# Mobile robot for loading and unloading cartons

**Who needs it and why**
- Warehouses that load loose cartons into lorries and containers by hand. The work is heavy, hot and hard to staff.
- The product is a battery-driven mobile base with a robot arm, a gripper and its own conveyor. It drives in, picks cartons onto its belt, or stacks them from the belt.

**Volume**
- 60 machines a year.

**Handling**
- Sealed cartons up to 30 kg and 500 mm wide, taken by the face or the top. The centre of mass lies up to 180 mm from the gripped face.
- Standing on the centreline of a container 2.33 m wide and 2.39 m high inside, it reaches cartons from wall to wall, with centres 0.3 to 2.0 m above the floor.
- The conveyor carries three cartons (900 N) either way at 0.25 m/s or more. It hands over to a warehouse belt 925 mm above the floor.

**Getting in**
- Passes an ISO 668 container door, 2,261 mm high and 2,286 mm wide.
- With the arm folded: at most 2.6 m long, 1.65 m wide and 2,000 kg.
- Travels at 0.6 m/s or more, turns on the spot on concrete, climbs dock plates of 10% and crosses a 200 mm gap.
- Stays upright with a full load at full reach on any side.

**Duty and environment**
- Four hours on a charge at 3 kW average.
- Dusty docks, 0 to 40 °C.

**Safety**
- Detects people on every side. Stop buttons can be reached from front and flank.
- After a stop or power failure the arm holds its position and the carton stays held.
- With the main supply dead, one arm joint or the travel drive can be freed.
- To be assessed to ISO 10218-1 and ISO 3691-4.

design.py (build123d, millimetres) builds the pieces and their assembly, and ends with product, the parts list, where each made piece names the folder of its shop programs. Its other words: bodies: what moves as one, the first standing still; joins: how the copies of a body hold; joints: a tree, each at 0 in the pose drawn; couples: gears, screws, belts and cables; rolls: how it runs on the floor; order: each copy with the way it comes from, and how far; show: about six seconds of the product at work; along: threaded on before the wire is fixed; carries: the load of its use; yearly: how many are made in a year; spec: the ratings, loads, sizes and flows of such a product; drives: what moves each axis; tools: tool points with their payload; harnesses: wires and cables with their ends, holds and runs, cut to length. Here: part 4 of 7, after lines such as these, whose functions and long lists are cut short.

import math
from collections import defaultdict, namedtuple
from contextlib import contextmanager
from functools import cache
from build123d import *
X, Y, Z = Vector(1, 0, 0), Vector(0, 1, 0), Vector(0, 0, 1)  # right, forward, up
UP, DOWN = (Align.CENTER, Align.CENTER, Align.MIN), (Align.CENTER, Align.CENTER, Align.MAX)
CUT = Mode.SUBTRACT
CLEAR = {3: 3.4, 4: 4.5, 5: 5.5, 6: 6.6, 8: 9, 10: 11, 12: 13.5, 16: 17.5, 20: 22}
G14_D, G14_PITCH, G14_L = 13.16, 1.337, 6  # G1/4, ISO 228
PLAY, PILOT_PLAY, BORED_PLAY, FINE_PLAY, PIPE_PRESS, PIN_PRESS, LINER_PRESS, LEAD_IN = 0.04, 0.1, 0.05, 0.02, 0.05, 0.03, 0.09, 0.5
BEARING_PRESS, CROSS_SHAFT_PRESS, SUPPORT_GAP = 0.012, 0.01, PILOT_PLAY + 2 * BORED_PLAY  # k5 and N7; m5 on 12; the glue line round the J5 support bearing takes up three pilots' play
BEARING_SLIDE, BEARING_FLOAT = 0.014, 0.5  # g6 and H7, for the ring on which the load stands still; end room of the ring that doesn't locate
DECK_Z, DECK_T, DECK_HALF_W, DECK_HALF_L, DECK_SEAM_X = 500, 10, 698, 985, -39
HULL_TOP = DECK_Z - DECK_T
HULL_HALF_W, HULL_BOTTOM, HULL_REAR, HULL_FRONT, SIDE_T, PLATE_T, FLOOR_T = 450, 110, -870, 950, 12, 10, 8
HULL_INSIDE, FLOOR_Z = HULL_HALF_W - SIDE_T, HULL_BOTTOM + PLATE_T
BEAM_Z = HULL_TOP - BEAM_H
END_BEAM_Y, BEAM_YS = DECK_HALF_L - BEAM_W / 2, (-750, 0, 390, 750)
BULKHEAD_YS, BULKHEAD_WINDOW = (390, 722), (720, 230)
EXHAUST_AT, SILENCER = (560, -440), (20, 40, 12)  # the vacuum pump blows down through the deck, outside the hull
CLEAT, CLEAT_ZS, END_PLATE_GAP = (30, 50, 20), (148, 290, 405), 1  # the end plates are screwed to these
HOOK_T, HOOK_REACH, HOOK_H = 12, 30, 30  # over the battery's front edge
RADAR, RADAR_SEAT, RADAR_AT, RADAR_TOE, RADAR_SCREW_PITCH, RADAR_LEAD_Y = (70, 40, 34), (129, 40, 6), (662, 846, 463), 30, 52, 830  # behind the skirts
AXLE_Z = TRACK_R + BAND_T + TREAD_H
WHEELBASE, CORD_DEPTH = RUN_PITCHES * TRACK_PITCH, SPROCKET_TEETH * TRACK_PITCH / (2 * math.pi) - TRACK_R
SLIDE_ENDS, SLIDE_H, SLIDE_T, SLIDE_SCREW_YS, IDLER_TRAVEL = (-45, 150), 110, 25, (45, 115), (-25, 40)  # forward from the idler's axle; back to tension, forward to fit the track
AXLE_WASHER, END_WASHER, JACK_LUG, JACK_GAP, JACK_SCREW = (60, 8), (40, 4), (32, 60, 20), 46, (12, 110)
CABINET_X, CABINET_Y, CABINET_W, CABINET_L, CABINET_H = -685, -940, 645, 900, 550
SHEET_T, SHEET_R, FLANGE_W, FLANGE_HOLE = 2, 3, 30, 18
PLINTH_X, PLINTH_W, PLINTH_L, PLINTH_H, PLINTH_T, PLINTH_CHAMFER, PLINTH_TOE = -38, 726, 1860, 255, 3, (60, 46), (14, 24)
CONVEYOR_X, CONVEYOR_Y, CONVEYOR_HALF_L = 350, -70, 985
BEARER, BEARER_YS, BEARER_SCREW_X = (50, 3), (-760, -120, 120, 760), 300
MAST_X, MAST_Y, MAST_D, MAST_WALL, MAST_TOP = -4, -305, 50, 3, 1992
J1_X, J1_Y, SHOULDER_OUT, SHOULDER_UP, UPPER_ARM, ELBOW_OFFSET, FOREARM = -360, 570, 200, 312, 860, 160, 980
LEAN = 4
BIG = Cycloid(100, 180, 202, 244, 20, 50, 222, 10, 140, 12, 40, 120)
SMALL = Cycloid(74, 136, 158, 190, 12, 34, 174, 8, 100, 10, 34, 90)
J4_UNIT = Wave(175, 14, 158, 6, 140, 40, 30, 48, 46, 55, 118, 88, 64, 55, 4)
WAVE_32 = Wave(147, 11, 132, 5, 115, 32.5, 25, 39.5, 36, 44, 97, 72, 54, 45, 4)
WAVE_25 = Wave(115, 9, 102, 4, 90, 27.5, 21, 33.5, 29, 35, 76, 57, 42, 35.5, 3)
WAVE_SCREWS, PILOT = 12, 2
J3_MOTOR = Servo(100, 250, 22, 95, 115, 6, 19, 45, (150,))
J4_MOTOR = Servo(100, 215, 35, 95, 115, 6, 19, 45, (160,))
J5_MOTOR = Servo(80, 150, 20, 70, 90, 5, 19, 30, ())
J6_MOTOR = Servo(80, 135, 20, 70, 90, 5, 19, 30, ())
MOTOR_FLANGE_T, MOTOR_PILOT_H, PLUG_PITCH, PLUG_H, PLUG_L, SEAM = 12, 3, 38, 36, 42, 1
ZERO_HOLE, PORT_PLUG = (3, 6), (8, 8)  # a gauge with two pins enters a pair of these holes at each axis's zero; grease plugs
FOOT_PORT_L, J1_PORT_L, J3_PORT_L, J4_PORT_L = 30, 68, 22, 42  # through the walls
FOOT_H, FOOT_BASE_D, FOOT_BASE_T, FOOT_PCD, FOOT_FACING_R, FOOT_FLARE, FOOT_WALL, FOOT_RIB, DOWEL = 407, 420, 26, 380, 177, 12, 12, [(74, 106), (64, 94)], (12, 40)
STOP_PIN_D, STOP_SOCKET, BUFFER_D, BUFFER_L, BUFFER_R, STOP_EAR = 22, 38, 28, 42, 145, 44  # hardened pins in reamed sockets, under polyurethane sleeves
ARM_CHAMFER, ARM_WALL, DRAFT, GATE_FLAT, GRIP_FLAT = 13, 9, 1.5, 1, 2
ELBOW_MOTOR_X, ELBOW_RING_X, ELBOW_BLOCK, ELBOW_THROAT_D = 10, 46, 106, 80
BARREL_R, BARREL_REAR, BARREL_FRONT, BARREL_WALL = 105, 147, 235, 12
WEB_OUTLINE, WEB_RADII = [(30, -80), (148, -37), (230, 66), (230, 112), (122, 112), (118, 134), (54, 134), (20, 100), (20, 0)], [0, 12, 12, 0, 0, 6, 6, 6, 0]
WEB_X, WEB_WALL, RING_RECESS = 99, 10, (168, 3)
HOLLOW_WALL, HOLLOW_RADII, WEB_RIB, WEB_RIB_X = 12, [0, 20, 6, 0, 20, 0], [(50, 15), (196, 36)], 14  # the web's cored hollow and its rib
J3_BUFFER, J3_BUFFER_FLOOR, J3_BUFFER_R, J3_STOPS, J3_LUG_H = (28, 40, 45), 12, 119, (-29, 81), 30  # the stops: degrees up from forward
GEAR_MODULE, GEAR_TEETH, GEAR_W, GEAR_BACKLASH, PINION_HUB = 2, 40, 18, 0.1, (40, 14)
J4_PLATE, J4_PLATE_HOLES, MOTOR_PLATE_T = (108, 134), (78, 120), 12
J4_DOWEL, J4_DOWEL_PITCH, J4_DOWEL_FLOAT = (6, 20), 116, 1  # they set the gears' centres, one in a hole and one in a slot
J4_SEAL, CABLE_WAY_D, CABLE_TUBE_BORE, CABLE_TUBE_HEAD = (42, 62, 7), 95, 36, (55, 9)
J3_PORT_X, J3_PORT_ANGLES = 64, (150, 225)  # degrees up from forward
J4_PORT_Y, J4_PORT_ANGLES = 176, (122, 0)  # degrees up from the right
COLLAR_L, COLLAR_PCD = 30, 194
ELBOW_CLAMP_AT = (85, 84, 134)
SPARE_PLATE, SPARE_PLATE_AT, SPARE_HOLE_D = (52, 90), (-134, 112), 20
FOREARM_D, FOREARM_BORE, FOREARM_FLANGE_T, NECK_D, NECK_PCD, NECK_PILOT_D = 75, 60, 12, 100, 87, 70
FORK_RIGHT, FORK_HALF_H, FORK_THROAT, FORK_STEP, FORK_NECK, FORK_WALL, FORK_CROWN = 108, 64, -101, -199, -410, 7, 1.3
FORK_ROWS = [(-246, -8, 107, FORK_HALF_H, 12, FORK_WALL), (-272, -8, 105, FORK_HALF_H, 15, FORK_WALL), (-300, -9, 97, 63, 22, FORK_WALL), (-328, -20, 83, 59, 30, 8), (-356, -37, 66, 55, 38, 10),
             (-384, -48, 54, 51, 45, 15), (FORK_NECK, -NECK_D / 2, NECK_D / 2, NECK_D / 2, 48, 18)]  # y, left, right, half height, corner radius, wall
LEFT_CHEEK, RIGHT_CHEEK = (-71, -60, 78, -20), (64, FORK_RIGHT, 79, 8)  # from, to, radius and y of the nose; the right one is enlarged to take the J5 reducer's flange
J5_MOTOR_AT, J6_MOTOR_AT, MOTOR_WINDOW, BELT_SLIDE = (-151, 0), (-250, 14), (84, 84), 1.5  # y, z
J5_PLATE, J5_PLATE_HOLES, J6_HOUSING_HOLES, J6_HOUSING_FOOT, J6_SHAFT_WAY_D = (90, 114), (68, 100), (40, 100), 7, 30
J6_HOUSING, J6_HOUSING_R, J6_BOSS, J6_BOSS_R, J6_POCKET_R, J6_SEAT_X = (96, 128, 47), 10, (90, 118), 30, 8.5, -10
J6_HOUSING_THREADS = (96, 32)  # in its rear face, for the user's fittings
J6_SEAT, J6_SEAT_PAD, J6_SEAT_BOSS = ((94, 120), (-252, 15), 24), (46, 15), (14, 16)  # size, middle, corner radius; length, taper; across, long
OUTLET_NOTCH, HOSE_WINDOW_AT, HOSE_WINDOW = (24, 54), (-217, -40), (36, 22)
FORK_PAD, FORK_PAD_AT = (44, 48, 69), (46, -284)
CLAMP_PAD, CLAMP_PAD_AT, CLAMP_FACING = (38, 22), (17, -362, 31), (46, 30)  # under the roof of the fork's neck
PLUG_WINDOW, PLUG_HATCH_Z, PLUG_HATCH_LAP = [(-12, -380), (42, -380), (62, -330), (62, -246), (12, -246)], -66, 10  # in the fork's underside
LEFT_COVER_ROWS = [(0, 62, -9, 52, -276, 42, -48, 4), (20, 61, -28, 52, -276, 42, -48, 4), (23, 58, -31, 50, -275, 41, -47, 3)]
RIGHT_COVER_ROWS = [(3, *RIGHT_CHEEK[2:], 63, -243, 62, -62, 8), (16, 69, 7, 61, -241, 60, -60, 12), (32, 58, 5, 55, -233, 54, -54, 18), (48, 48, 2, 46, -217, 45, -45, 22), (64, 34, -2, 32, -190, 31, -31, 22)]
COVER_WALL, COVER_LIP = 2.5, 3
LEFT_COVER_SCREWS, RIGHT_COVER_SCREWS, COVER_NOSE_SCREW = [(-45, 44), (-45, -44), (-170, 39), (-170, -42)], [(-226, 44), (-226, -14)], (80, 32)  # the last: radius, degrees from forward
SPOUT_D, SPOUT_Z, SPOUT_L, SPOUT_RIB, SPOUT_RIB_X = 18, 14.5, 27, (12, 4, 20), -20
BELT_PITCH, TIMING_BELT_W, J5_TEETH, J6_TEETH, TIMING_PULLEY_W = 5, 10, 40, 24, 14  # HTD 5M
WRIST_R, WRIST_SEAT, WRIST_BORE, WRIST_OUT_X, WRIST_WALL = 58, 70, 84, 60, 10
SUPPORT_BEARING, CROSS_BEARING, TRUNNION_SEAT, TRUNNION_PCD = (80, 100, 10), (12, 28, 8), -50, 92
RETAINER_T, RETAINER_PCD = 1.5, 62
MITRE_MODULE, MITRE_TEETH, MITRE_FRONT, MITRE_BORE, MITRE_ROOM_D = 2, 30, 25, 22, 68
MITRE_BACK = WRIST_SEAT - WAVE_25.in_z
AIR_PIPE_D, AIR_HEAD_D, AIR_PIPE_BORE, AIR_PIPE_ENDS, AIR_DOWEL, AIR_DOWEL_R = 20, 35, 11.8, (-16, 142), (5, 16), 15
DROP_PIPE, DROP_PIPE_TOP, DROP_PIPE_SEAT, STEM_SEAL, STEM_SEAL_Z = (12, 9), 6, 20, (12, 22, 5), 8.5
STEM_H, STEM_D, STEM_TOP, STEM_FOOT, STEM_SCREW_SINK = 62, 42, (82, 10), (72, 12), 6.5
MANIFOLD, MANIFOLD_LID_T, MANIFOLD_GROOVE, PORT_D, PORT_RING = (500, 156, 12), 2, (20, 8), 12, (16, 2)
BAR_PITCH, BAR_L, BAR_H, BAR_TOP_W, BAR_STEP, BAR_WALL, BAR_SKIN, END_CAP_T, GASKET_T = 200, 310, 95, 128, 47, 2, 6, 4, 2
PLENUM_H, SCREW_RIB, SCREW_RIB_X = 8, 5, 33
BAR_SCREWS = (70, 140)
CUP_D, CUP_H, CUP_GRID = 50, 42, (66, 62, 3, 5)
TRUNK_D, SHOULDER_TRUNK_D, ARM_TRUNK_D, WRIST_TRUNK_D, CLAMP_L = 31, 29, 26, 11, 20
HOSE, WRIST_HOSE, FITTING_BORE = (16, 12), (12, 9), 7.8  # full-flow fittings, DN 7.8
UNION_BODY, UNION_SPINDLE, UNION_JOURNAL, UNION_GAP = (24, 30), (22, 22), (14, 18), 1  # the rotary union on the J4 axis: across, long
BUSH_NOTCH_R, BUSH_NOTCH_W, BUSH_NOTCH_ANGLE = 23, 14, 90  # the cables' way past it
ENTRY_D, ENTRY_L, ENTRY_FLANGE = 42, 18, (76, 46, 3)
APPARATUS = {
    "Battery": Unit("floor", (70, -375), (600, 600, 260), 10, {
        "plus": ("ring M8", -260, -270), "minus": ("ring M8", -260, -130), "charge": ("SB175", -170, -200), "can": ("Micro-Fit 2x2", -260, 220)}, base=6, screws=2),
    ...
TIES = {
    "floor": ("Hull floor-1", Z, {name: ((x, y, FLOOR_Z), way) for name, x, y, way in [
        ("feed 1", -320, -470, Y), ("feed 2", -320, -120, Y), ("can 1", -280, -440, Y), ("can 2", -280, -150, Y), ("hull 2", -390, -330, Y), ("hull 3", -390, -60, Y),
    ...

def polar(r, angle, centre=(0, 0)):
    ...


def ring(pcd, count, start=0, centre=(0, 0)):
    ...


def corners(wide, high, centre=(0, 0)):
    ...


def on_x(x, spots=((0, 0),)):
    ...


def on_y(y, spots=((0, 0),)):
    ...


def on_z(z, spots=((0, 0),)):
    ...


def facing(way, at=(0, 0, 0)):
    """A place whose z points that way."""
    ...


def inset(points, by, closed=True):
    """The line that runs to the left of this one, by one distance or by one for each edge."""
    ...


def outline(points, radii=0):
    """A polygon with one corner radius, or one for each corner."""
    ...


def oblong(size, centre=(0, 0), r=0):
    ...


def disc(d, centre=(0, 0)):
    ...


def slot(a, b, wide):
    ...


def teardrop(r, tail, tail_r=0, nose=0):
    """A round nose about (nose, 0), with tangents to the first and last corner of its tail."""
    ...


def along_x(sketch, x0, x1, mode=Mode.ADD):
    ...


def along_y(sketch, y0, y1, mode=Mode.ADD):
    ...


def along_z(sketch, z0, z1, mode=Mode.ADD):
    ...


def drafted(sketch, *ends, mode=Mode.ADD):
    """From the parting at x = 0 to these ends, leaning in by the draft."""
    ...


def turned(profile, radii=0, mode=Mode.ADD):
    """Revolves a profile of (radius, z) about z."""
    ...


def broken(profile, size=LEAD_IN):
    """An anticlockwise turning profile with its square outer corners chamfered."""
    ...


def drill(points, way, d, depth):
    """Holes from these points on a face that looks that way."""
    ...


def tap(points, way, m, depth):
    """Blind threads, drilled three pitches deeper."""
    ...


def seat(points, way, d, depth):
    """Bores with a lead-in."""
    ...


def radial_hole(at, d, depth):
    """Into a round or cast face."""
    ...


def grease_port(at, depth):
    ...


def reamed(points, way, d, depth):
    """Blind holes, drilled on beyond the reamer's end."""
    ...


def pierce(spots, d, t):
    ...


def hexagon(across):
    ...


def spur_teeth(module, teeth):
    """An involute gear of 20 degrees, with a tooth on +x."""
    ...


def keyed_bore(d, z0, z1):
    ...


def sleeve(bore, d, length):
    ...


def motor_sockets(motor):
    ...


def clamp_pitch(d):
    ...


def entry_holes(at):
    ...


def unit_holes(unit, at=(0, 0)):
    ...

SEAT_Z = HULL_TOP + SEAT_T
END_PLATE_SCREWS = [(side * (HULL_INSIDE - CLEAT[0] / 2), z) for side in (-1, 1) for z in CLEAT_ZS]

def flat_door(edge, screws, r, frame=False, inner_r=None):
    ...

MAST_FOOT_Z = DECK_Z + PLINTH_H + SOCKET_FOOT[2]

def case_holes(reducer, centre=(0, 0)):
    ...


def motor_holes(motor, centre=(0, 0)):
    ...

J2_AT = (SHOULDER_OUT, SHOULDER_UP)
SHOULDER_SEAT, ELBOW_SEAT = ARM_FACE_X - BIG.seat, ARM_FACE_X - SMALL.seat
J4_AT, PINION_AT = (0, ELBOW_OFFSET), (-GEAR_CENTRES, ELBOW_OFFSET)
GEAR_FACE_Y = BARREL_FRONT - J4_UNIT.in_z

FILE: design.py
FOREARM_L = FOREARM + FORK_NECK - BARREL_FRONT - J4_UNIT.out_z
PINION_ROOM_D = GEAR_MODULE * (GEAR_TEETH + 4)
ELBOW_CLAMP = Pos(0, *ELBOW_CLAMP_AT[1:]) * Rot(Y=DRAFT) * Pos(ELBOW_CLAMP_AT[0], 0)
J4_PAD = [(x, z + (x > PINION_AT[0]) * math.copysign(3, z - ELBOW_OFFSET)) for x, z in corners(*J4_PLATE, PINION_AT)]
SPARE_SCREWS = [(SPARE_PLATE_AT[0] + SPARE_PLATE[0] / 2 - 7, SPARE_PLATE_AT[1] + v) for v in (-10, 10)]
SPARE_HOLES = [(SPARE_PLATE_AT[0] - 8, SPARE_PLATE_AT[1] + v) for v in (-24, 24)]
J3_PORTS = [Rot(X=angle) * facing(Y, (J3_PORT_X, SMALL.flange_d / 2 + 1, 0)) for angle in J3_PORT_ANGLES]
J4_PORTS = [Pos(0, J4_PORT_Y, ELBOW_OFFSET) * Rot(Y=-angle) * facing(X, (BARREL_R, 0, 0)) for angle in J4_PORT_ANGLES]
J3_BUFFERS = [Rot(X=angle) * Pos(WEB_X, J3_BUFFER_R, -side * J3_BUFFER[2]) * Rot(Y=side * DRAFT) * facing(Z * side, (J3_LUG_H / 2, 0, 0)) for angle, side in zip(J3_STOPS, (-1, 1))]


def j3_lug():
    """It runs round the reducer's flange, from the back of one buffer to the back of the other."""
    lower, upper = ([polar(J3_BUFFER_R + out * (J3_BUFFER[1] / 2 - 1), angle, polar(J3_BUFFER[2], angle - 90 * side)) for out in (side, -side)] for angle, side in zip(J3_STOPS, (-1, 1)))
    outer, inner = (polar(J3_BUFFER_R + out, sum(J3_STOPS) / 2) for out in (28, -14))
    return outline([*lower, outer, *upper, inner], [2, 2, 60, 2, 2, 60])


@cache
def elbow_outside():
    with BuildPart() as elbow:
        drafted(outline(WEB_OUTLINE, WEB_RADII), WEB_X)
        drafted(disc(SMALL.flange_d + 5), ELBOW_SEAT)
        extrude(Plane.YZ.offset(WEB_X) * j3_lug(), J3_LUG_H, taper=DRAFT)
        barrel = [(0, BARREL_REAR), (BARREL_R, BARREL_REAR), (BARREL_R, BARREL_FRONT), (0, BARREL_FRONT)]
        add(facing(Y, (0, 0, ELBOW_OFFSET)) * turned(barrel, [0, 10, 0, 0], Mode.PRIVATE))
        along_y(disc(PINION_ROOM_D + 2 * WEB_WALL - 2, PINION_AT), BARREL_REAR, GEAR_FACE_Y + 4 + WEB_WALL)
        along_y(outline(J4_PAD, 6), BARREL_REAR, BARREL_REAR + 20)
        along_y(oblong((50, 20), (0, ELBOW_OFFSET + BARREL_R - 6), 3), BARREL_REAR + 12, BARREL_FRONT - 30)  # lifting pad
        along_y(oblong((50, 36), (SPARE_SCREWS[0][0] + 18, SPARE_PLATE_AT[1]), 4), BARREL_FRONT - WEB_WALL, BARREL_FRONT)
    return elbow.part


@cache
def elbow_room():
    """Cored from the left: the room round the J3 motor's block, and the hollow of the web, whose roof and rib run unbroken from that block to the barrel."""
    floor, (_, roof), (rear, _) = ELBOW_RING_X + RING_RECESS[1], WEB_OUTLINE[3], WEB_OUTLINE[-1]
    hollow = inset([*WEB_OUTLINE[:4], (rear, roof), WEB_OUTLINE[-1]], HOLLOW_WALL)
    with BuildPart() as rib:
        drafted(outline(WEB_OUTLINE, WEB_RADII), WEB_X)
    with BuildPart() as room:
        along_x(disc(SMALL.flange_d + 8), 0, ELBOW_RING_X)
        along_x(disc(RING_RECESS[0]), 0, floor)
        add(rib.part, mode=CUT)
        drafted(outline(hollow, HOLLOW_RADII), WEB_X - HOLLOW_WALL)
        along_y(disc(CABLE_WAY_D, J4_AT), 0, BARREL_REAR - 2 * WEB_WALL)  # way of the cables and their tube
        along_x(slot(*WEB_RIB, HOLLOW_WALL), WEB_RIB_X, WEB_X, CUT)
        along_x(oblong((ELBOW_BLOCK + 6, ELBOW_BLOCK + 6), r=11), 0, ELBOW_MOTOR_X + 2)
        along_x(oblong((ELBOW_BLOCK, ELBOW_BLOCK), r=8), ELBOW_MOTOR_X, floor, CUT)
        along_x(disc(SMALL.flange_d + 4) - disc(RING_RECESS[0]), ELBOW_RING_X, floor, CUT)
        along_x(disc(SMALL.flange_d + 4), floor, ELBOW_SEAT, CUT)
        along_y(disc(2 * BARREL_R, J4_AT), BARREL_REAR, BARREL_FRONT, CUT)
    return room.part


@cache
def make_elbow():
    with BuildPart() as elbow:
        add(elbow_outside())
        add(elbow_room(), mode=CUT)
        seat(on_x(ELBOW_SEAT), X, SMALL.case_d, SMALL.length - SMALL.seat + 3)
        tap(on_x(ELBOW_SEAT, case_holes(SMALL)), X, SMALL.screw, 20)
        seat(on_x(ELBOW_MOTOR_X), -X, J3_MOTOR.pilot, MOTOR_PILOT_H + 1)
        drill(on_x(ELBOW_MOTOR_X), -X, ELBOW_THROAT_D, ELBOW_SEAT - ELBOW_MOTOR_X)
        tap(on_x(ELBOW_MOTOR_X, motor_holes(J3_MOTOR)), -X, J3_MOTOR.screw, 15)
        seat(on_y(BARREL_FRONT, [J4_AT]), Y, J4_UNIT.body_d, J4_UNIT.depth + 2)
        drill(on_y(BARREL_FRONT, [J4_AT]), Y, J4_UNIT.body_d - 6, BARREL_FRONT - BARREL_REAR - BARREL_WALL)
        tap(on_y(BARREL_FRONT, ring(J4_UNIT.pcd, WAVE_SCREWS, 0, J4_AT)), Y, J4_UNIT.screw, 14)
        tap(on_y(BARREL_FRONT, ring(COLLAR_PCD, 4, 45, J4_AT)), Y, 4, 12)
        drill(on_y(BARREL_FRONT, SPARE_SCREWS), Y, 4, WEB_WALL)
        seat(on_y(BARREL_REAR, [J4_AT]), -Y, *CABLE_TUBE_HEAD)
        drill(on_y(BARREL_REAR, [J4_AT]), -Y, J4_SEAL[0] + 4, BARREL_WALL)
        seat(on_y(BARREL_REAR, [PINION_AT]), -Y, PINION_ROOM_D, GEAR_FACE_Y + 4 - BARREL_REAR)
        tap(on_y(BARREL_REAR, corners(*J4_PLATE_HOLES, PINION_AT)), -Y, 6, 15)
        reamed(on_y(BARREL_REAR, ring(J4_DOWEL_PITCH, 2, 90, PINION_AT)), -Y, J4_DOWEL[0], J4_DOWEL[1] / 2)
        for at in J3_PORTS:
            grease_port(at, J3_PORT_L)
        for at in J4_PORTS:
            grease_port(at, J4_PORT_L)
        radial_hole(Pos(ELBOW_SEAT - 10, 0, SMALL.flange_d / 2), *ZERO_HOLE)
        with Locations(ELBOW_CLAMP), Locations(*ring(clamp_pitch(ARM_TRUNK_D), 2, 90)):
            tap(on_z(0), Z, 5, WEB_WALL + 1)
        with Locations(*J3_BUFFERS):
            tap(on_z(0), Z, 6, 15)
    return elbow.part


def j4_dowel_slot():
    """It points at the other dowel, so that their distance needn't be held."""
    return slot(*[(0, J4_DOWEL_PITCH / 2 + side * J4_DOWEL_FLOAT) for side in (-1, 1)], J4_DOWEL[0] + FINE_PLAY)


@cache
def make_j4_motor_plate():
    with BuildPart() as plate:
        along_z(oblong(J4_PLATE, r=6), 0, MOTOR_PLATE_T)
        seat(on_z(0), -Z, J4_MOTOR.pilot, MOTOR_PLATE_T)
        pierce(motor_holes(J4_MOTOR), J4_MOTOR.screw, MOTOR_PLATE_T)
        pierce(corners(*J4_PLATE_HOLES), CLEAR[6], MOTOR_PLATE_T)
        pierce([(0, -J4_DOWEL_PITCH / 2)], J4_DOWEL[0], MOTOR_PLATE_T)
        along_z(j4_dowel_slot(), 0, MOTOR_PLATE_T, CUT)
    return plate.part


@cache
def make_j4_pinion():
    hub_d, hub_l = PINION_HUB
    with BuildPart() as pinion:
        along_z(spur_teeth(GEAR_MODULE, GEAR_TEETH), -GEAR_W, 0)
        along_z(disc(hub_d), -GEAR_W - hub_l, -GEAR_W)
        keyed_bore(J4_MOTOR.shaft_d, -GEAR_W - hub_l, 0)
        drill([(0, hub_d / 2, -GEAR_W - hub_l / 2)], Y, 4, hub_d / 2)
    return pinion.part


@cache
def make_j4_gear():
    with BuildPart() as gear:
        along_z(spur_teeth(GEAR_MODULE, GEAR_TEETH), PILOT - GEAR_W, PILOT)
        seat(on_z(PILOT), Z, J4_UNIT.in_d, PILOT)
        drill(on_z(0), Z, J4_SEAL[0] + 2, GEAR_W)
        drill(on_z(0, ring(J4_UNIT.in_pcd, 6)), Z, CLEAR[J4_UNIT.in_screw], GEAR_W)
    return gear.part


@cache
def make_j4_collar():
    inside, lip = J4_UNIT.flange_d / 2 + 1, J4_UNIT.out_d / 2 + 5
    with BuildPart() as collar:
        turned(broken([(inside, 0), (BARREL_R, 0), (BARREL_R, COLLAR_L - 3), (BARREL_R - 3, COLLAR_L), (lip, COLLAR_L), (lip, COLLAR_L - 2), (inside, COLLAR_L - 2)]))
        pierce(ring(COLLAR_PCD, 4, 45), CLEAR[4], COLLAR_L)
        drill([(COLLAR_PCD / 2, 0, COLLAR_L)], Z, *ZERO_HOLE)
    return collar.part


@cache
def make_spare_socket_plate():
    with BuildPart() as plate:
        along_z(oblong(SPARE_PLATE, SPARE_PLATE_AT, 3), 0, SHEET_T)
        pierce(SPARE_HOLES, SPARE_HOLE_D, SHEET_T)
        pierce(SPARE_SCREWS, CLEAR[4], SHEET_T)
    return plate.part


@cache
def make_forearm():
    bore, rear, front, t = FOREARM_BORE / 2, J4_UNIT.out_d / 2, FOREARM_L, FOREARM_FLANGE_T
    spigot, seal = (NECK_PILOT_D - PILOT_PLAY) / 2, J4_SEAL[1] / 2
    with BuildPart() as forearm:
        turned([(bore, J4_SEAL[2]), (seal, J4_SEAL[2]), (seal, 1), (seal + 0.4, 0),
                (rear, 0), (rear, -PILOT), (rear + 3, -PILOT), (rear + 3, t), (FOREARM_D / 2, t), (FOREARM_D / 2, front - t), (NECK_D / 2, front - t),
                (NECK_D / 2, front), (spigot, front), (spigot, front + 3.5), (spigot - LEAD_IN, front + 4), (bore, front + 4)])
        pierce(ring(J4_UNIT.out_pcd, WAVE_SCREWS), CLEAR[J4_UNIT.screw], t)
        drill(on_z(front, ring(NECK_PCD, 8, 22.5)), Z, CLEAR[6], t)
        drill([(rear - 1, 0, t)], Z, *ZERO_HOLE)
    return forearm.part


@cache
def make_cable_tube():
    """It stands still in the elbow, so that hose and cables lie on nothing that turns; the forearm's seal runs on its far end."""
    (head_d, head_l), bore, r = CABLE_TUBE_HEAD, CABLE_TUBE_BORE / 2, J4_SEAL[0] / 2
    head, length = (head_d + LINER_PRESS) / 2, BARREL_FRONT + J4_UNIT.out_z + J4_SEAL[2] - BARREL_REAR - head_l + 2
    with BuildPart() as liner:
        turned(broken([(bore, -length), (r, -length), (r, 0), (head, 0), (head, head_l), (bore, head_l)], 1))
    return liner.part


@cache
def make_silencer():
    thread, length, head = SILENCER
    with BuildPart() as silencer:
        along_z(hexagon(27), 0, head)
        along_z(disc(thread), -DECK_T, 0)
        along_z(disc(thread - 4), -length, 0)  # porous sintered bronze
        drill(on_z(head), Z, FITTING_BORE, head + length - 4)
    return silencer.part


def make_forearm_bush():
    with BuildPart() as bush:
        add(sleeve(0, FOREARM_BORE + 3, CLAMP_L))
        pierce([(0, 0)], UNION_BODY[0] - 0.4, CLAMP_L)
        along_z(slot(*[polar(r, BUSH_NOTCH_ANGLE) for r in (BUSH_NOTCH_R, FOREARM_BORE)], BUSH_NOTCH_W), 0, CLAMP_L, CUT)
    return bush.part


def make_union_body():
    """The half that turns with the forearm; the wrist's hose is pushed in at z = 0."""
    with BuildPart() as body:
        add(sleeve(FITTING_BORE, *UNION_BODY))
        drill(on_z(UNION_BODY[1]), Z, UNION_JOURNAL[0] + PILOT_PLAY, UNION_JOURNAL[1] + PILOT_PLAY)
    return body.part


def make_union_spindle():
    """The half that stands still with the elbow's hose, on the body's ball bearings."""
    with BuildPart() as spindle:
        along_z(disc(UNION_JOURNAL[0]), -UNION_JOURNAL[1], UNION_GAP)
        along_z(disc(UNION_SPINDLE[0]), UNION_GAP, UNION_SPINDLE[1])
        Hole(FITTING_BORE / 2)
    return spindle.part


# ======== Wrist ========
J5_FLANGE_X, J6_MOTOR_X, J6_HOUSING_L = WRIST_OUT_X + WAVE_32.out_z - WAVE_32.flange_t, LEFT_CHEEK[0] + MOTOR_PLATE_T, J6_SEAT_X - LEFT_CHEEK[0]
WRIST_PORTS = [facing(Y, (x, WRIST_R, -10)) for x in (-25, 25)]
PLUG_HATCH = inset(PLUG_WINDOW, -PLUG_HATCH_LAP)
PLUG_HATCH_SCREWS = [spot for k, spot in enumerate(inset(PLUG_HATCH, 6)) if k != 2]
CHEEKS = ((LEFT_CHEEK, FORK_STEP), (RIGHT_CHEEK, RIGHT_COVER_ROWS[0][4]))
RIGHT_COVER_SPOTS = [polar(COVER_NOSE_SCREW[0], side * COVER_NOSE_SCREW[1]) for side in (-1, 1)] + RIGHT_COVER_SCREWS


def motor_window(at):
    """Notched below for the outlet of the motor's leads."""
    with BuildSketch() as sketch, Locations(at):
        RectangleRounded(*MOTOR_WINDOW, 5)
        RectangleRounded(*OUTLET_NOTCH, 3, align=(Align.CENTER, Align.MAX))
    return sketch.sketch


def cheek_outline(cheek, tail, less=0):
    half = FORK_HALF_H - less
    return teardrop(cheek[2] - less, [(FORK_THROAT, half), (tail, half), (tail, -half), (FORK_THROAT, -half)], nose=cheek[3])


def fork_sections(inside=False):
    """From the motor box back to the round neck."""
    sections = []
    for y, left, right, half, r, wall in FORK_ROWS:
        skin = wall * inside
        a, b, c, d = corners(right - left - 2 * (skin + FORK_CROWN), 2 * (half - skin), ((left + right) / 2, 0))
        sections.append(Plane.XZ.offset(-y) * outline([a, b, (b[0] + FORK_CROWN, 0), c, d, (d[0] - FORK_CROWN, 0)], [r - skin, r - skin, 0] * 2))
    return sections


@cache
def fork_outside():
    with BuildPart() as fork:
        sections = fork_sections()
        loft(sections)
        extrude(sections[0], FORK_THROAT - FORK_ROWS[0][0], dir=Y)
        extrude(oblong(FORK_PAD, FORK_PAD_AT, 8), FORK_PAD[2], taper=DRAFT)
        extrude(Plane.XY.offset(PLUG_HATCH_Z) * outline(PLUG_HATCH, 6), -PLUG_HATCH_Z, taper=-DRAFT)
        extrude(Plane.YZ.offset(J6_SEAT_X) * oblong(*J6_SEAT), J6_SEAT_PAD[0], taper=J6_SEAT_PAD[1])
        for cheek, tail in CHEEKS:
            along_x(cheek_outline(cheek, tail), *cheek[:2])
        along_x(oblong((FORK_THROAT - FORK_STEP, 2 * FORK_HALF_H), ((FORK_THROAT + FORK_STEP) / 2, 0)), LEFT_CHEEK[1], RIGHT_CHEEK[0])  # box of the J5 motor
    return fork.part


@cache
def fork_room():
    front, rear = FORK_THROAT - FORK_WALL, FORK_STEP + FORK_WALL - 1
    with BuildPart() as room:
        sections = fork_sections(inside=True)
        loft(sections)
        extrude(sections[0], front - FORK_ROWS[0][0], dir=Y)
        along_x(oblong((front - rear, 2 * (FORK_HALF_H - FORK_WALL)), ((front + rear) / 2, 0)), LEFT_CHEEK[1], RIGHT_CHEEK[0])
        drill(on_x(J6_SEAT_X, corners(*J6_HOUSING_HOLES, J6_MOTOR_AT)[:2]), -X, *J6_SEAT_BOSS)  # bosses of the housing's lower screws
        along_x(motor_window(J5_MOTOR_AT), RIGHT_CHEEK[0], FORK_RIGHT + 25)
        along_x(motor_window(J6_MOTOR_AT), J6_SEAT_X - 25, 25)
        along_x(oblong(HOSE_WINDOW, HOSE_WINDOW_AT, 8), RIGHT_CHEEK[0], FORK_RIGHT + 25)
        along_z(oblong(CLAMP_PAD, CLAMP_PAD_AT, 6), CLAMP_PAD_AT[2] - 2, FORK_HALF_H, CUT)
        along_z(outline(PLUG_WINDOW, 10), PLUG_HATCH_Z, 0)
    return room.part


@cache
def make_wrist_fork():
    with BuildPart() as fork:
        add(fork_outside())
        add(fork_room(), mode=CUT)
        drill(on_x(FORK_RIGHT), X, WAVE_32.flange_d + 1, FORK_RIGHT - J5_FLANGE_X)
        seat(on_x(J5_FLANGE_X), X, WAVE_32.body_d, J5_FLANGE_X - RIGHT_CHEEK[0])
        drill(on_x(J5_FLANGE_X, ring(WAVE_32.pcd, WAVE_SCREWS)), X, WAVE_32.screw, J5_FLANGE_X - RIGHT_CHEEK[0])
        seat(on_x(LEFT_CHEEK[0]), -X, SUPPORT_BEARING[1] + SUPPORT_GAP, LEFT_CHEEK[1] - LEFT_CHEEK[0])
        tap(on_x(FORK_RIGHT, corners(*J5_PLATE_HOLES, J5_MOTOR_AT)), X, 5, 12)
        tap(on_x(J6_SEAT_X, corners(*J6_HOUSING_HOLES, J6_MOTOR_AT)), -X, 5, 10)
        tap(on_x(FORK_RIGHT, RIGHT_COVER_SPOTS), X, 4, 10)
        tap(on_x(LEFT_CHEEK[0], LEFT_COVER_SCREWS), -X, 4, 11)
        seat(on_y(FORK_NECK), -Y, NECK_PILOT_D, 6)
        tap(on_y(FORK_NECK, ring(NECK_PCD, 8, 22.5)), -Y, 6, 15)
        along_z(oblong(CLAMP_FACING, CLAMP_PAD_AT, 11), 0, CLAMP_PAD_AT[2], CUT)
        tap(on_z(CLAMP_PAD_AT[2], ring(clamp_pitch(WRIST_TRUNK_D), 2, 0, CLAMP_PAD_AT)), -Z, 5, 11)
        tap(on_z(PLUG_HATCH_Z, PLUG_HATCH_SCREWS), -Z, 4, 10)
        radial_hole(Pos(RIGHT_CHEEK[0] + 5, RIGHT_CHEEK[3], RIGHT_CHEEK[2]), *ZERO_HOLE)
    return fork.part


def make_plug_hatch():
    """The wrist motors' plugs and the clamp of their cables lie behind it."""
    return flat_door(PLUG_HATCH, PLUG_HATCH_SCREWS, 6)


def belt_slots(pitch, wide):
    """The motor slides in these to tension its belt."""
    return [slot((x - BELT_SLIDE, y), (x + BELT_SLIDE, y), wide) for x, y in corners(*pitch)]


@cache
def make_wrist_motor_plate():
    with BuildPart() as plate:
        along_z(oblong(J5_PLATE, r=8), 0, MOTOR_PLATE_T)
        pierce([(0, 0)], J5_MOTOR.pilot, MOTOR_PLATE_T)
        pierce(motor_holes(J5_MOTOR), J5_MOTOR.screw, MOTOR_PLATE_T)
        for wide, floor in ((CLEAR[5], 0), (10, MOTOR_PLATE_T / 2)):
            for opening in belt_slots(J5_PLATE_HOLES, wide):
                along_z(opening, floor, MOTOR_PLATE_T, CUT)
    return plate.part


@cache
def make_j6_motor_housing():
    """The motor's flange lies on the floor of its pocket, at z = 0; the belt runs over its outer face."""
    top = MOTOR_PLATE_T
    foot, shoulder = top - J6_HOUSING_L, top - J6_HOUSING[2]
    with BuildPart() as housing:
        along_z(oblong(J6_HOUSING, r=J6_HOUSING_R), shoulder, top)
        along_z(oblong(J6_BOSS, r=J6_BOSS_R), foot, shoulder)
        along_z(oblong(MOTOR_WINDOW, r=J6_POCKET_R), foot, 0, CUT)
        drill(on_z(0), -Z, J6_MOTOR.pilot, MOTOR_PILOT_H + 1)
        pierce([(0, 0)], J6_SHAFT_WAY_D, top)
        pierce(motor_holes(J6_MOTOR), J6_MOTOR.screw, top)
        drill(on_z(top, corners(*J6_HOUSING_HOLES)), Z, 12, J6_HOUSING_L - J6_HOUSING_FOOT)
        for opening in belt_slots(J6_HOUSING_HOLES, CLEAR[5]):
            along_z(opening, foot, foot + J6_HOUSING_FOOT, CUT)
        tap(on_x(J6_HOUSING[0] / 2, corners(*J6_HOUSING_THREADS, (0, (top + shoulder) / 2))), X, 5, 10)
    return housing.part


def cover_sections(rows, wall=0):
    """Of the outside, or of the room behind a wall that thick."""
    sections = []
    for high, r, nose, half, tail, top, bottom, corner in rows:
        edge = [(FORK_THROAT, half - wall), (tail + wall, top - wall), (tail + wall, bottom + wall), (FORK_THROAT, wall - half)]
        sections.append(Plane.XY.offset(high - wall * (high - rows[0][0]) / (rows[-1][0] - rows[0][0])) * teardrop(r - wall, edge, max(corner - wall, 1), nose))
    return sections


def belt_cover(rows, spots, edge_r=0):
    """Faceted, or domed with a round edge."""
    high, shells = rows[-1][0], []
    for wall in (0, COVER_WALL):
        sections = cover_sections(rows, wall)
        with BuildPart() as shell:
            loft(sections, ruled=not edge_r)
            if edge_r:
                fillet(shell.edges().group_by(Axis.Z)[-1], edge_r - wall)
                extrude(sections[0], rows[0][0], dir=-Z)
            if wall:
                drill(on_z(high, spots), Z, 13, high)  # screw towers
        shells.append(shell.part)
    with BuildPart() as cover:
        add(shells[0])
        add(shells[1], mode=CUT)
        drill(on_z(high, spots), Z, 8.5, high - COVER_LIP)
        pierce(spots, CLEAR[4], COVER_LIP)
    return cover.part


@cache
def make_left_wrist_cover():
    with BuildPart() as cover:
        mirror(belt_cover(LEFT_COVER_ROWS, LEFT_COVER_SCREWS), about=Plane.XY)
    return cover.part


@cache
def make_right_wrist_cover():
    high = RIGHT_COVER_ROWS[-1][0]
    with BuildPart() as cover:
        add(belt_cover(RIGHT_COVER_ROWS, RIGHT_COVER_SPOTS, 12))
        for at in ring(SPOUT_D + 0.5 + SPOUT_RIB[1], 2, 90, (SPOUT_RIB_X, 0)):  # they keep the air swivel's elbow from turning
            along_z(oblong(SPOUT_RIB, at, 1), high - SPOUT_RIB[2], high - COVER_WALL)
    return cover.part


@cache
def make_wrist_body():
    right = WRIST_OUT_X + PILOT
    with BuildPart() as wrist:
        with BuildSketch(Plane.YZ.offset(-WRIST_R)):
            Circle(WRIST_R)
            Rectangle(2 * WRIST_R, WRIST_SEAT, align=(Align.CENTER, Align.MAX))
        extrude(amount=WRIST_R + right)
        drill(on_x(-WRIST_R), -X, SUPPORT_BEARING[1], WRIST_R + TRUNNION_SEAT)
        seat(on_x(TRUNNION_SEAT), -X, WRIST_BORE, WRIST_OUT_X - WRIST_WALL - TRUNNION_SEAT)
        seat(on_x(right), X, WAVE_32.out_d, PILOT)
        drill(on_x(WRIST_OUT_X), X, AIR_PIPE_D, WRIST_WALL)
        drill([(WRIST_OUT_X, 0, -AIR_DOWEL_R)], X, AIR_DOWEL[0], WRIST_WALL)
        drill(on_x(WRIST_OUT_X, ring(WAVE_32.out_pcd, WAVE_SCREWS)), X, CLEAR[WAVE_32.screw], WRIST_WALL)
        tap(on_x(TRUNNION_SEAT, ring(TRUNNION_PCD, 6)), -X, 4, 9)
        seat(on_z(-WRIST_SEAT), -Z, WAVE_25.body_d, WAVE_25.depth + 2)
        drill(on_z(-WRIST_SEAT), -Z, MITRE_ROOM_D, WRIST_SEAT - 20)
        tap(on_z(-WRIST_SEAT, ring(WAVE_25.pcd, WAVE_SCREWS)), -Z, WAVE_25.screw, 9)
        for at in WRIST_PORTS:
            grease_port(at, WRIST_R - WRIST_BORE / 2 + 4)
        for x, z in ((WRIST_OUT_X - WRIST_WALL, 0), (0, 18 - WRIST_SEAT)):  # of J5 and of J6
            radial_hole(facing(Y, (x, WRIST_R, z)), *ZERO_HOLE)
    return wrist.part


# Trunnion, cross shaft and mitre gears: z runs outward from the wrist centre
JOURNAL_END = -LEFT_CHEEK[0] - 0.5
CROSS_FLANGE_END = MITRE_BACK + 6
CROSS_BEARING_ZS = (CROSS_FLANGE_END + 1.5, JOURNAL_END - CROSS_BEARING[2])
J6_PULLEY_Z = JOURNAL_END + 3
RETAINER_SCREWS = ring(RETAINER_PCD, 4)


@cache
def make_trunnion():
    (journal, outer, wide), (near, far), pocket = SUPPORT_BEARING, CROSS_BEARING_ZS, (CROSS_BEARING[1] + BEARING_SLIDE) / 2
    journal += BEARING_PRESS
    spigot, face, floor = (WRIST_BORE - BORED_PLAY) / 2, -TRUNNION_SEAT, near + CROSS_BEARING[2] + BEARING_FLOAT
    with BuildPart() as trunnion:
        turned(broken([(pocket, near), (spigot, near), (spigot, face), (outer / 2 - 0.25, face), (outer / 2 - 0.25, face + 5), (journal / 2 + 2, face + 5), (journal / 2 + 2, JOURNAL_END - wide),
                       (journal / 2, JOURNAL_END - wide), (journal / 2, JOURNAL_END), (pocket, JOURNAL_END), (pocket, far), (pocket - 2, far), (pocket - 2, floor), (pocket, floor)]))
        drill(on_z(face + 5, ring(TRUNNION_PCD, 6)), Z, CLEAR[4], 5)
        tap(on_z(JOURNAL_END, RETAINER_SCREWS), Z, 4, 8)
    return trunnion.part


def make_bearing_retainer():
    """It holds the support bearing and the outer cross bearing against the trunnion's shoulders."""
    with BuildPart() as retainer:
        along_z(disc(SUPPORT_BEARING[0] + 5), 0, RETAINER_T)
        pierce([(0, 0)], CROSS_BEARING[1] - 4, RETAINER_T)
        pierce(RETAINER_SCREWS, CLEAR[4], RETAINER_T)
    return retainer.part

@cache
def make_cross_shaft():
    r, flange, end = CROSS_BEARING[0] / 2, WAVE_25.in_d / 2, J6_PULLEY_Z + TIMING_PULLEY_W
    pilot, floor = WAVE_25.bore / 2, MITRE_BACK + PILOT + 0.5  # the recess for the mitre gear's pilot
    with BuildPart() as shaft:
        turned(broken([(0, floor), (pilot, floor), (pilot, MITRE_BACK), (flange, MITRE_BACK), (flange, CROSS_FLANGE_END), (r + 2, CROSS_FLANGE_END), (r + 2, CROSS_BEARING_ZS[0]), (r + CROSS_SHAFT_PRESS / 2, CROSS_BEARING_ZS[0]),
                       (r + CROSS_SHAFT_PRESS / 2, JOURNAL_END), (r - PLAY / 2, JOURNAL_END + 1), (r - PLAY / 2, end), (0, end)]))
        drill(on_z(CROSS_FLANGE_END, ring(WAVE_25.in_pcd, 6)), Z, WAVE_25.in_screw, CROSS_FLANGE_END - MITRE_BACK)
        along_z(oblong((2 * r, 2), (0, r)), J6_PULLEY_Z, end, CUT)  # flat for the pulley's set screw
    return shaft.part


@cache
def make_air_pipe():
    """Its shoulder and the dowel in its slot set the seat of the stem seal on the J6 axis."""
    (inner, outer), r, head, bore = AIR_PIPE_ENDS, (AIR_PIPE_D + PIPE_PRESS) / 2, AIR_HEAD_D / 2, AIR_PIPE_BORE / 2
    shoulder = WRIST_OUT_X - WRIST_WALL
    with BuildPart() as pipe:
        turned([(bore, inner), (head, inner), (head, shoulder), (r, shoulder), (r, WRIST_OUT_X), (r - 0.3, WRIST_OUT_X + 2), (r - 0.3, outer), (bore, outer)])
        drill(on_z(inner), -Z, G14_D, G14_L + 2)
        drill(on_z(outer), Z, G14_D, G14_L + 2)
        drill(on_y(-head), -Y, STEM_SEAL[1], head - STEM_SEAL_Z)
        drill(on_y(-head), -Y, DROP_PIPE[0] + 2, head - 2)
        along_y(slot((0, shoulder - AIR_DOWEL[0]), (0, shoulder), AIR_DOWEL[0] + FINE_PLAY), -head, AIR_DOWEL[0] / 2 + 1 - AIR_DOWEL_R, CUT)
    return pipe.part


def make_drop_pipe():
    """It is pressed into the tool stem and turns with it; its upper end runs in the stem seal."""
    (r, bore), face = (d / 2 for d in DROP_PIPE), WRIST_SEAT + WAVE_25.out_z
    tight, end = r + PIN_PRESS / 2, face + DROP_PIPE_SEAT
    with BuildPart() as pipe:
        turned([(bore, DROP_PIPE_TOP), (r - 0.6, DROP_PIPE_TOP), (r, DROP_PIPE_TOP + 2), (r, face - 1), (tight, face), (tight, end - 1), (tight - 0.3, end), (bore, end)])
    return pipe.part


# ======== Gripper ========
BAR_XS = (-BAR_PITCH, 0, BAR_PITCH)
MANIFOLD_SCREWS = [spot for x in BAR_XS for spot in corners(*BAR_SCREWS, (x, 0))]
STEM_SCREWS = ring(WAVE_25.out_pcd, 4, 45)
PORT_RING_SEAT = (PORT_RING[0] + 2 * PORT_RING[1], 0.75 * PORT_RING[1])
CAP_SCREWS = [(side * x, z) for side in (-1, 1) for x, z in ((BAR_TOP_W / 2 - 6, -6), (BAR_PITCH / 2 - 6.5, BAR_SKIN - BAR_H), (SCREW_RIB_X, BAR_SKIN - BAR_H))]
CUP_SPOTS = [tuple(at.position)[:2] for at in GridLocations(*CUP_GRID).locations]


@cache
def make_tool_stem():
    (top_d, top_t), (foot_d, foot_t) = STEM_TOP, STEM_FOOT
    bore, bottom = DROP_PIPE[0] / 2 - 1, PILOT - STEM_H
    with BuildPart() as stem:
        turned([(bore, bottom), (foot_d / 2, bottom), (foot_d / 2, bottom + foot_t), (STEM_D / 2, bottom + foot_t), (STEM_D / 2, PILOT - top_t), (top_d / 2, PILOT - top_t), (top_d / 2, PILOT), (bore, PILOT)])
        seat(on_z(PILOT), Z, WAVE_25.out_d, PILOT)
        seat(on_z(0), Z, DROP_PIPE[0], DROP_PIPE_SEAT)
        radial_hole(facing(Y, (0, top_d / 2, (PILOT - top_t) / 2)), *ZERO_HOLE)
        drill(on_z(0, ring(WAVE_25.out_pcd, WAVE_SCREWS)), Z, CLEAR[WAVE_25.screw], top_t - PILOT)
        drill(on_z(bottom, ring(WAVE_25.out_pcd, WAVE_SCREWS)), -Z, CLEAR[WAVE_25.screw], foot_t)  # the driver's way
        drill(on_z(bottom, STEM_SCREWS), -Z, 6, foot_t)
        drill(on_z(bottom), -Z, *PORT_RING_SEAT)
    return stem.part


@cache
def make_manifold():
    thick, ports = MANIFOLD[2], [(x, 0) for x in BAR_XS]
    with BuildPart() as plate:
        Box(*MANIFOLD, align=UP)
        along_z(slot(ports[0], ports[-1], MANIFOLD_GROOVE[0]), thick - MANIFOLD_GROOVE[1], thick, CUT)
        pierce(ports, PORT_D, thick)
        drill(on_z(0, ports), -Z, *PORT_RING_SEAT)
        pierce(MANIFOLD_SCREWS, CLEAR[5], thick)
        pierce(STEM_SCREWS, CLEAR[6], thick)
        drill(on_z(0, STEM_SCREWS), -Z, 11, STEM_SCREW_SINK)
    return plate.part


@cache
def make_manifold_lid():
    with BuildPart() as lid:
        along_z(oblong(MANIFOLD, r=2), 0, MANIFOLD_LID_T)
        pierce([(0, 0)], DROP_PIPE[0] + 2, MANIFOLD_LID_T)
        pierce(MANIFOLD_SCREWS, CLEAR[5], MANIFOLD_LID_T)
        pierce(STEM_SCREWS, CLEAR[6], MANIFOLD_LID_T)
    return lid.part


def both_halves(right):
    return right + [(-x, z) for x, z in right[::-1]]


def bar_outside():
    """A wide suction box under a narrower back, with mounting grooves in its flanks and top."""
    low, top = BAR_PITCH / 2 - 0.5, BAR_TOP_W / 2
    return both_halves([(low, -BAR_H), (low, -BAR_STEP), (top, -BAR_STEP), (top, -28), (top - 6, -28), (top - 6, -18), (top, -18), (top, 0), (26, 0), (26, -3), (16, -3), (16, 0)])


def bar_rooms():
    """Only a narrow duct and a shallow plenum are under vacuum, 0.8 litre; the two side rooms are not."""
    low, top, floor, step, duct = BAR_PITCH / 2 - 0.5 - BAR_WALL, BAR_TOP_W / 2 - BAR_WALL, BAR_SKIN - BAR_H, -BAR_STEP - BAR_WALL, PORT_D / 2 + 1
    near, far, roof, corner = SCREW_RIB_X - SCREW_RIB, SCREW_RIB_X + SCREW_RIB, floor + PLENUM_H, 6 + SCREW_RIB - BAR_WALL
    plenum = [(near, floor), (near, floor + SCREW_RIB), (far, floor + SCREW_RIB), (far, floor), (low - corner, floor), (low - corner, roof), (duct, roof), (duct, -BAR_SKIN)]
    side = [(duct + BAR_WALL, roof + BAR_WALL), (low, roof + BAR_WALL), (low, step), (top, step), (top, -30), (top - 6, -30), (top - 6, -11), (top - corner, -11), (top - corner, -BAR_SKIN), (duct + BAR_WALL, -BAR_SKIN)]
    return [both_halves(plenum), side, [(-x, z) for x, z in side[::-1]]]


@cache
def make_gripper_bar():
    with BuildPart() as bar:
        along_y(outline(bar_outside()), -BAR_L / 2, BAR_L / 2)
        for room in bar_rooms():
            along_y(outline(room), -BAR_L / 2, BAR_L / 2, CUT)
        drill(on_z(-BAR_H, CUP_SPOTS), -Z, G14_D, BAR_SKIN)
        drill(on_z(0), Z, PORT_D, BAR_SKIN)
        drill(on_z(0, corners(*BAR_SCREWS)), Z, 5, BAR_SKIN)
        for end in (-1, 1):
            tap(on_y(end * BAR_L / 2, CAP_SCREWS), Y * end, 4, 13)
    return bar.part


@cache
def make_bar_end_cap():
    with BuildPart() as cap:
        along_z(outline(bar_outside()), 0, END_CAP_T)
        pierce(CAP_SCREWS, CLEAR[4], END_CAP_T)
    return cap.part


@cache
def make_bar_gasket():
    with BuildPart() as gasket:
        along_z(outline(bar_outside()), 0, GASKET_T)
        pierce(CAP_SCREWS, CLEAR[4], GASKET_T)
    return gasket.part


# ======== Where each copy goes, in the order of assembly ========
PLACES, BODIES, JOINS, STEPS = defaultdict(list), defaultdict(list, chassis=[]), [], [[]]


def copies(piece, places, body="chassis"):
    names = []
    for at in places if isinstance(places, list) else [places]:
        PLACES[piece].append(at)
        names.append(f"{piece}-{len(PLACES[piece])}")
    BODIES[body] += names
    return names


def place_of(name):
    piece, _, number = name.rpartition("-")
    return PLACES[piece][int(number) - 1]


def point(frame, at=(0, 0, 0)):
    return [round(v, 3) for v in (frame * Pos(*at)).position]


def heading(frame, way=Z):
    return [round(v, 6) for v in (frame * Pos(way)).position - frame.position]


def put(names, way=Z, travel=100, **how):
    """A step: these come from that way, which is given in the first copy's own frame."""
    STEPS[-1].append({"put": names, **(how or {"from": heading(place_of(names[0]), way), "travel": travel})})
    return names


def fit(piece, at, way=Z, travel=100, body="chassis", **how):
    return put(copies(piece, at, body), way, travel, **how)[0]


def join(name, kind, *others):
    JOINS.extend([name, other, kind] for other in others)
    return name


def screws(size, frame, way, points, body="chassis", head="Cap", **how):
    """Each is set with medium threadlocker."""
    fit(f"{head} screw {size}", [frame * facing(way, at) for at in points], travel=int(size.split("x")[1]) + 1, body=body, **how)


def clinch(m, sheet, frame, way, points, body="chassis"):
    for name in put(copies(f"Clinch nut M{m}", [frame * facing(way, at) for at in points], body), travel=6):
        join(name, "press", sheet)


def screws_from_aside(size, frame, way, points, body):
    """A ring of screws between two flanges."""
    for x, y, z in points:
        screws(size, frame, way, [(x, y, z)], body, path=[heading(frame, way * (int(size.split("x")[1]) + 1)), heading(frame, Vector(x, y) * 6)])


@contextmanager
def group(name, way=None, travel=100, **how):
    """Built aside, then put in as one."""
    STEPS.append([])
    yield
    steps = STEPS.pop()
    steps[0] = {"put": steps[0]["put"]}
    STEPS[-1] += [{"group": name, "steps": steps}, {"put": [f"@{name}"], **(how or {"from": list(way), "travel": travel})}]


def fit_bearing(kind, at, way, shaft, housing, inner_body, outer_body, outer_fit="press"):
    """A ring for which no shaft or housing is named has a sliding fit."""
    inner, outer = put(copies(f"{kind} inner ring", at, inner_body) + copies(f"{kind} outer ring", at, outer_body), way, 60)
    if shaft:
        join(inner, "press", shaft)
    if housing:
        join(outer, outer_fit, housing)


def set_motor(axis, at, body):
    return put(copies(f"{axis} motor", at, body) + copies(f"{axis} rotor", at, f"{axis} rotor"))


def bolt_motor(motor, at, body, length):
    screws(f"M{motor.screw}x{length}", at, -Z, on_z(-MOTOR_FLANGE_T, motor_holes(motor)), body)


MOTOR_PLUGS = {}


def plug_motor(axis, motor, at, body):
    places = [at * Plane(spot, x_dir=Z, z_dir=Y).location for spot in motor_sockets(motor)]
    MOTOR_PLUGS[axis] = [join(plug, "press", f"{axis} motor-1") for plug in put(copies("Motor plug", places, body), travel=20)]  # held by its own latch, which is not drawn


def fit_main_motor(axis, motor, at, body, length, **how):
    with group(f"{axis} drive", heading(at, -Z), 140, **how):
        set_motor(axis, at, body)
        fit(f"{axis} input gear", at, body=f"{axis} rotor")
        screws("M6x25", at, Z, on_z(motor.shaft_l + 12), f"{axis} rotor")
    if how:  # the screws come down beside the motor, and move into its corners
        for x, y in motor_holes(motor):
            screws(f"M{motor.screw}x{length}", at, -Z, [(x, y, -MOTOR_FLANGE_T)], body, path=[heading(at, move) for move in (Z * -60, X * x / 2, Y * -y, Z * -600)])
    else:
        bolt_motor(motor, at, body, length)
    plug_motor(axis, motor, at, body)


def fit_cycloid(axis, reducer, at, fixed, moving, size):
    put(copies(f"{axis} reducer case", at, fixed) + copies(f"{axis} reducer output", at, moving))
    screws(size, at, Z, on_z(-reducer.top, case_holes(reducer)), fixed)


def set_wave(axis, at, way, fixed, moving):
    put(copies(f"{axis} reducer case", at, fixed) + copies(f"{axis} reducer output", at, moving) + copies(f"{axis} reducer input", at, f"{axis} input"), way)


def fit_clamp(piece, d, at, body, sheet=0, travel=40):
    """Into a casting, or with nuts through a sheet."""
    fit(piece, at, travel=travel, body=body)
    screws(f"M5x{5 * math.ceil((d + 16 + sheet) / 5)}", at, Z, on_z(d + 10, ring(clamp_pitch(d), 2, 90)), body)
    if sheet:
        fit("Nut M5", [at * facing(-Z, spot) for spot in on_z(-sheet, ring(clamp_pitch(d), 2, 90))], travel=60, body=body)


def fit_stop(at, casting, body, sink=0):
    pin = join(fit("Stop pin", at * Pos(0, 0, -sink), travel=STOP_SOCKET + sink + 2, body=body), "press", casting)
    join(fit("Short buffer" if sink else "Buffer", at * Pos(0, 0, 1), travel=BUFFER_L, body=body), "press", pin)


def fit_button(piece, at, t, **how):
    """Through a panel of that thickness: a switch is held by its contact carrier, the others by a nut."""
    fit(piece, at)
    fit("Contact carrier" if piece.endswith(("button", "selector")) else "Button nut", at * facing(-Z, (0, 0, -t)), **how)


def fit_port_plugs(frame, ports, body):
    for at in ports:
        fit("Port plug", frame * at * Pos(0, 0, -1), travel=20, body=body)


def fit_entry(at, body):
    fit("Cable entry", at, travel=30, body=body)
    screws("M4x8", at, Z, on_z(ENTRY_FLANGE[2], entry_holes((0, 0))), body, "Button")


TIE_MOUNTS = {}


def tie_places(name):
    _, normal, spots = TIES[name]
    return {tie: Plane(at, x_dir=way, z_dir=normal).location for tie, (at, way) in spots.items()}


def press_ties(name, lift=0):
    """Plate has fir-tree mounts. Those that are lifted leave by the nearer end of the hull."""
    for tie, at in tie_places(name).items():
        TIE_MOUNTS[tie] = join(copies("Tie mount", at)[0], "press", TIES[name][0])
        if lift:
            put([TIE_MOUNTS[tie]], path=[heading(at, Z * lift), [0, math.copysign(450, at.position.Y), 0]])
    if not lift:
        put([TIE_MOUNTS[tie] for tie in TIES[name][2]], travel=450)


def weld_ties(name):
    """Thin sheet has steel saddles, spot-welded before it is coated."""
    for tie, at in tie_places(name).items():
        TIE_MOUNTS[tie] = join(copies("Tie saddle", at)[0], "weld", TIES[name][0])
    put([TIE_MOUNTS[tie] for tie in TIES[name][2]], travel=200)


GROUND, SIDEWAYS, REARWARD = Location(), Plane.YZ.location, Plane.XZ.location
FORWARD = Rot(Z=180) * REARWARD
CABINET = Pos(CABINET_X, CABINET_Y, DECK_Z)
CONVEYOR = Pos(CONVEYOR_X, CONVEYOR_Y, DECK_Z + PLINTH_H + BEARER[0])
MAST_FOOT, MAST_HEAD = Pos(MAST_X, MAST_Y, MAST_FOOT_Z), Pos(MAST_X, MAST_Y, MAST_TOP)
FOOT = Pos(J1_X, J1_Y, SEAT_Z)
TURRET = FOOT * Pos(0, 0, FOOT_H + BIG.seat)
SHOULDER = TURRET * Pos(0, *J2_AT) * Rot(X=LEAN)
ELBOW = SHOULDER * Pos(0, 0, UPPER_ARM)
FORK = ELBOW * Pos(0, FOREARM, ELBOW_OFFSET)
WRIST = FORK * Rot(X=-LEAN)
FLANGE = WRIST * Pos(0, 0, -WRIST_SEAT - WAVE_25.out_z)
GRIPPER = FLANGE * Pos(0, 0, PILOT - STEM_H - MANIFOLD_LID_T - MANIFOLD[2])
SIDES = (("left", -1), ("right", 1))
BY_THE_DOORS = {"path": [[0, 0, 200], [-800, 0, 0]]}

# ---- The hull, MIG welded
put(copies("Hull floor", Pos(0, 0, FLOOR_Z - FLOOR_T)))
HULL_SIDES = [join(fit("Hull side", Pos(x, 0, 0) * SIDEWAYS, Z * side), "weld", "Hull floor-1") for x, side in ((-HULL_HALF_W, -1), (HULL_INSIDE, 1))]
REAR, FRONT, BATTERY = Pos(0, HULL_REAR, 0) * REARWARD, Pos(0, HULL_FRONT, 0) * FORWARD, APPARATUS["Battery"]
for y in BULKHEAD_YS:
    join(fit("Bulkhead", Pos(0, y + PLATE_T / 2, 0) * REARWARD, Y, 400), "weld", "Hull floor-1", *HULL_SIDES)
for frame in (REAR, FRONT):
    for cleat in put(copies("Plate cleat", [frame * Pos(*at, -PLATE_T - CLEAT[2]) for at in END_PLATE_SCREWS]), travel=160):
        join(cleat, "weld", HULL_SIDES[place_of(cleat).position.X > 0])
for x, _ in unit_holes(BATTERY, BATTERY.at):
    join(fit("Battery hook", Pos(x - HOOK_T / 2, BATTERY.at[1] + BATTERY.size[1] / 2, FLOOR_Z) * SIDEWAYS, Y, 400), "weld", "Hull floor-1")
for piece, at in (*[("Cross beam", Pos(0, y, BEAM_Z)) for y in BEAM_YS[:2]], *[("End beam", Rot(Z=turn) * Pos(0, -END_BEAM_Y, BEAM_Z)) for turn in (0, 180)]):
    join(fit(piece, at), "weld", *HULL_SIDES)
with group("arm bed", Z):  # the seat is faced, drilled and reamed once it is welded to its two beams
    fit("Arm seat", Pos(J1_X, J1_Y, HULL_TOP))
    for y in BEAM_YS[2:]:
        join(fit("Cross beam", Pos(0, y, BEAM_Z), -Z), "weld", "Arm seat-1", *HULL_SIDES)
RADAR_SIGNS = [(side, fore) for side in (-1, 1) for fore in (-1, 1)]
RADAR_FRAMES = [Pos(side * RADAR_AT[0], fore * RADAR_AT[1], RADAR_AT[2]) * Rot(Z=90 - side * (90 + fore * RADAR_TOE)) * SIDEWAYS for side, fore in RADAR_SIGNS]
for at, (_, fore) in zip(RADAR_FRAMES, RADAR_SIGNS):
    join(fit("Radar seat", at * Pos(0, 0, -RADAR_SEAT[2]), Y), "weld", *(("Cross beam-4", "End beam-2") if fore > 0 else ("Cross beam-1", "End beam-1")))
JACK_Y = SLIDE_ENDS[1] - WHEELBASE / 2
for (_, side), plate in zip(SIDES, HULL_SIDES):
    join(fit("Jack lug", Plane((side * HULL_HALF_W, JACK_Y + JACK_GAP + JACK_LUG[2] / 2, AXLE_Z), x_dir=X * side, z_dir=Y).location, X), "weld", plate)

# ---- Running gear
WHEELS = {}
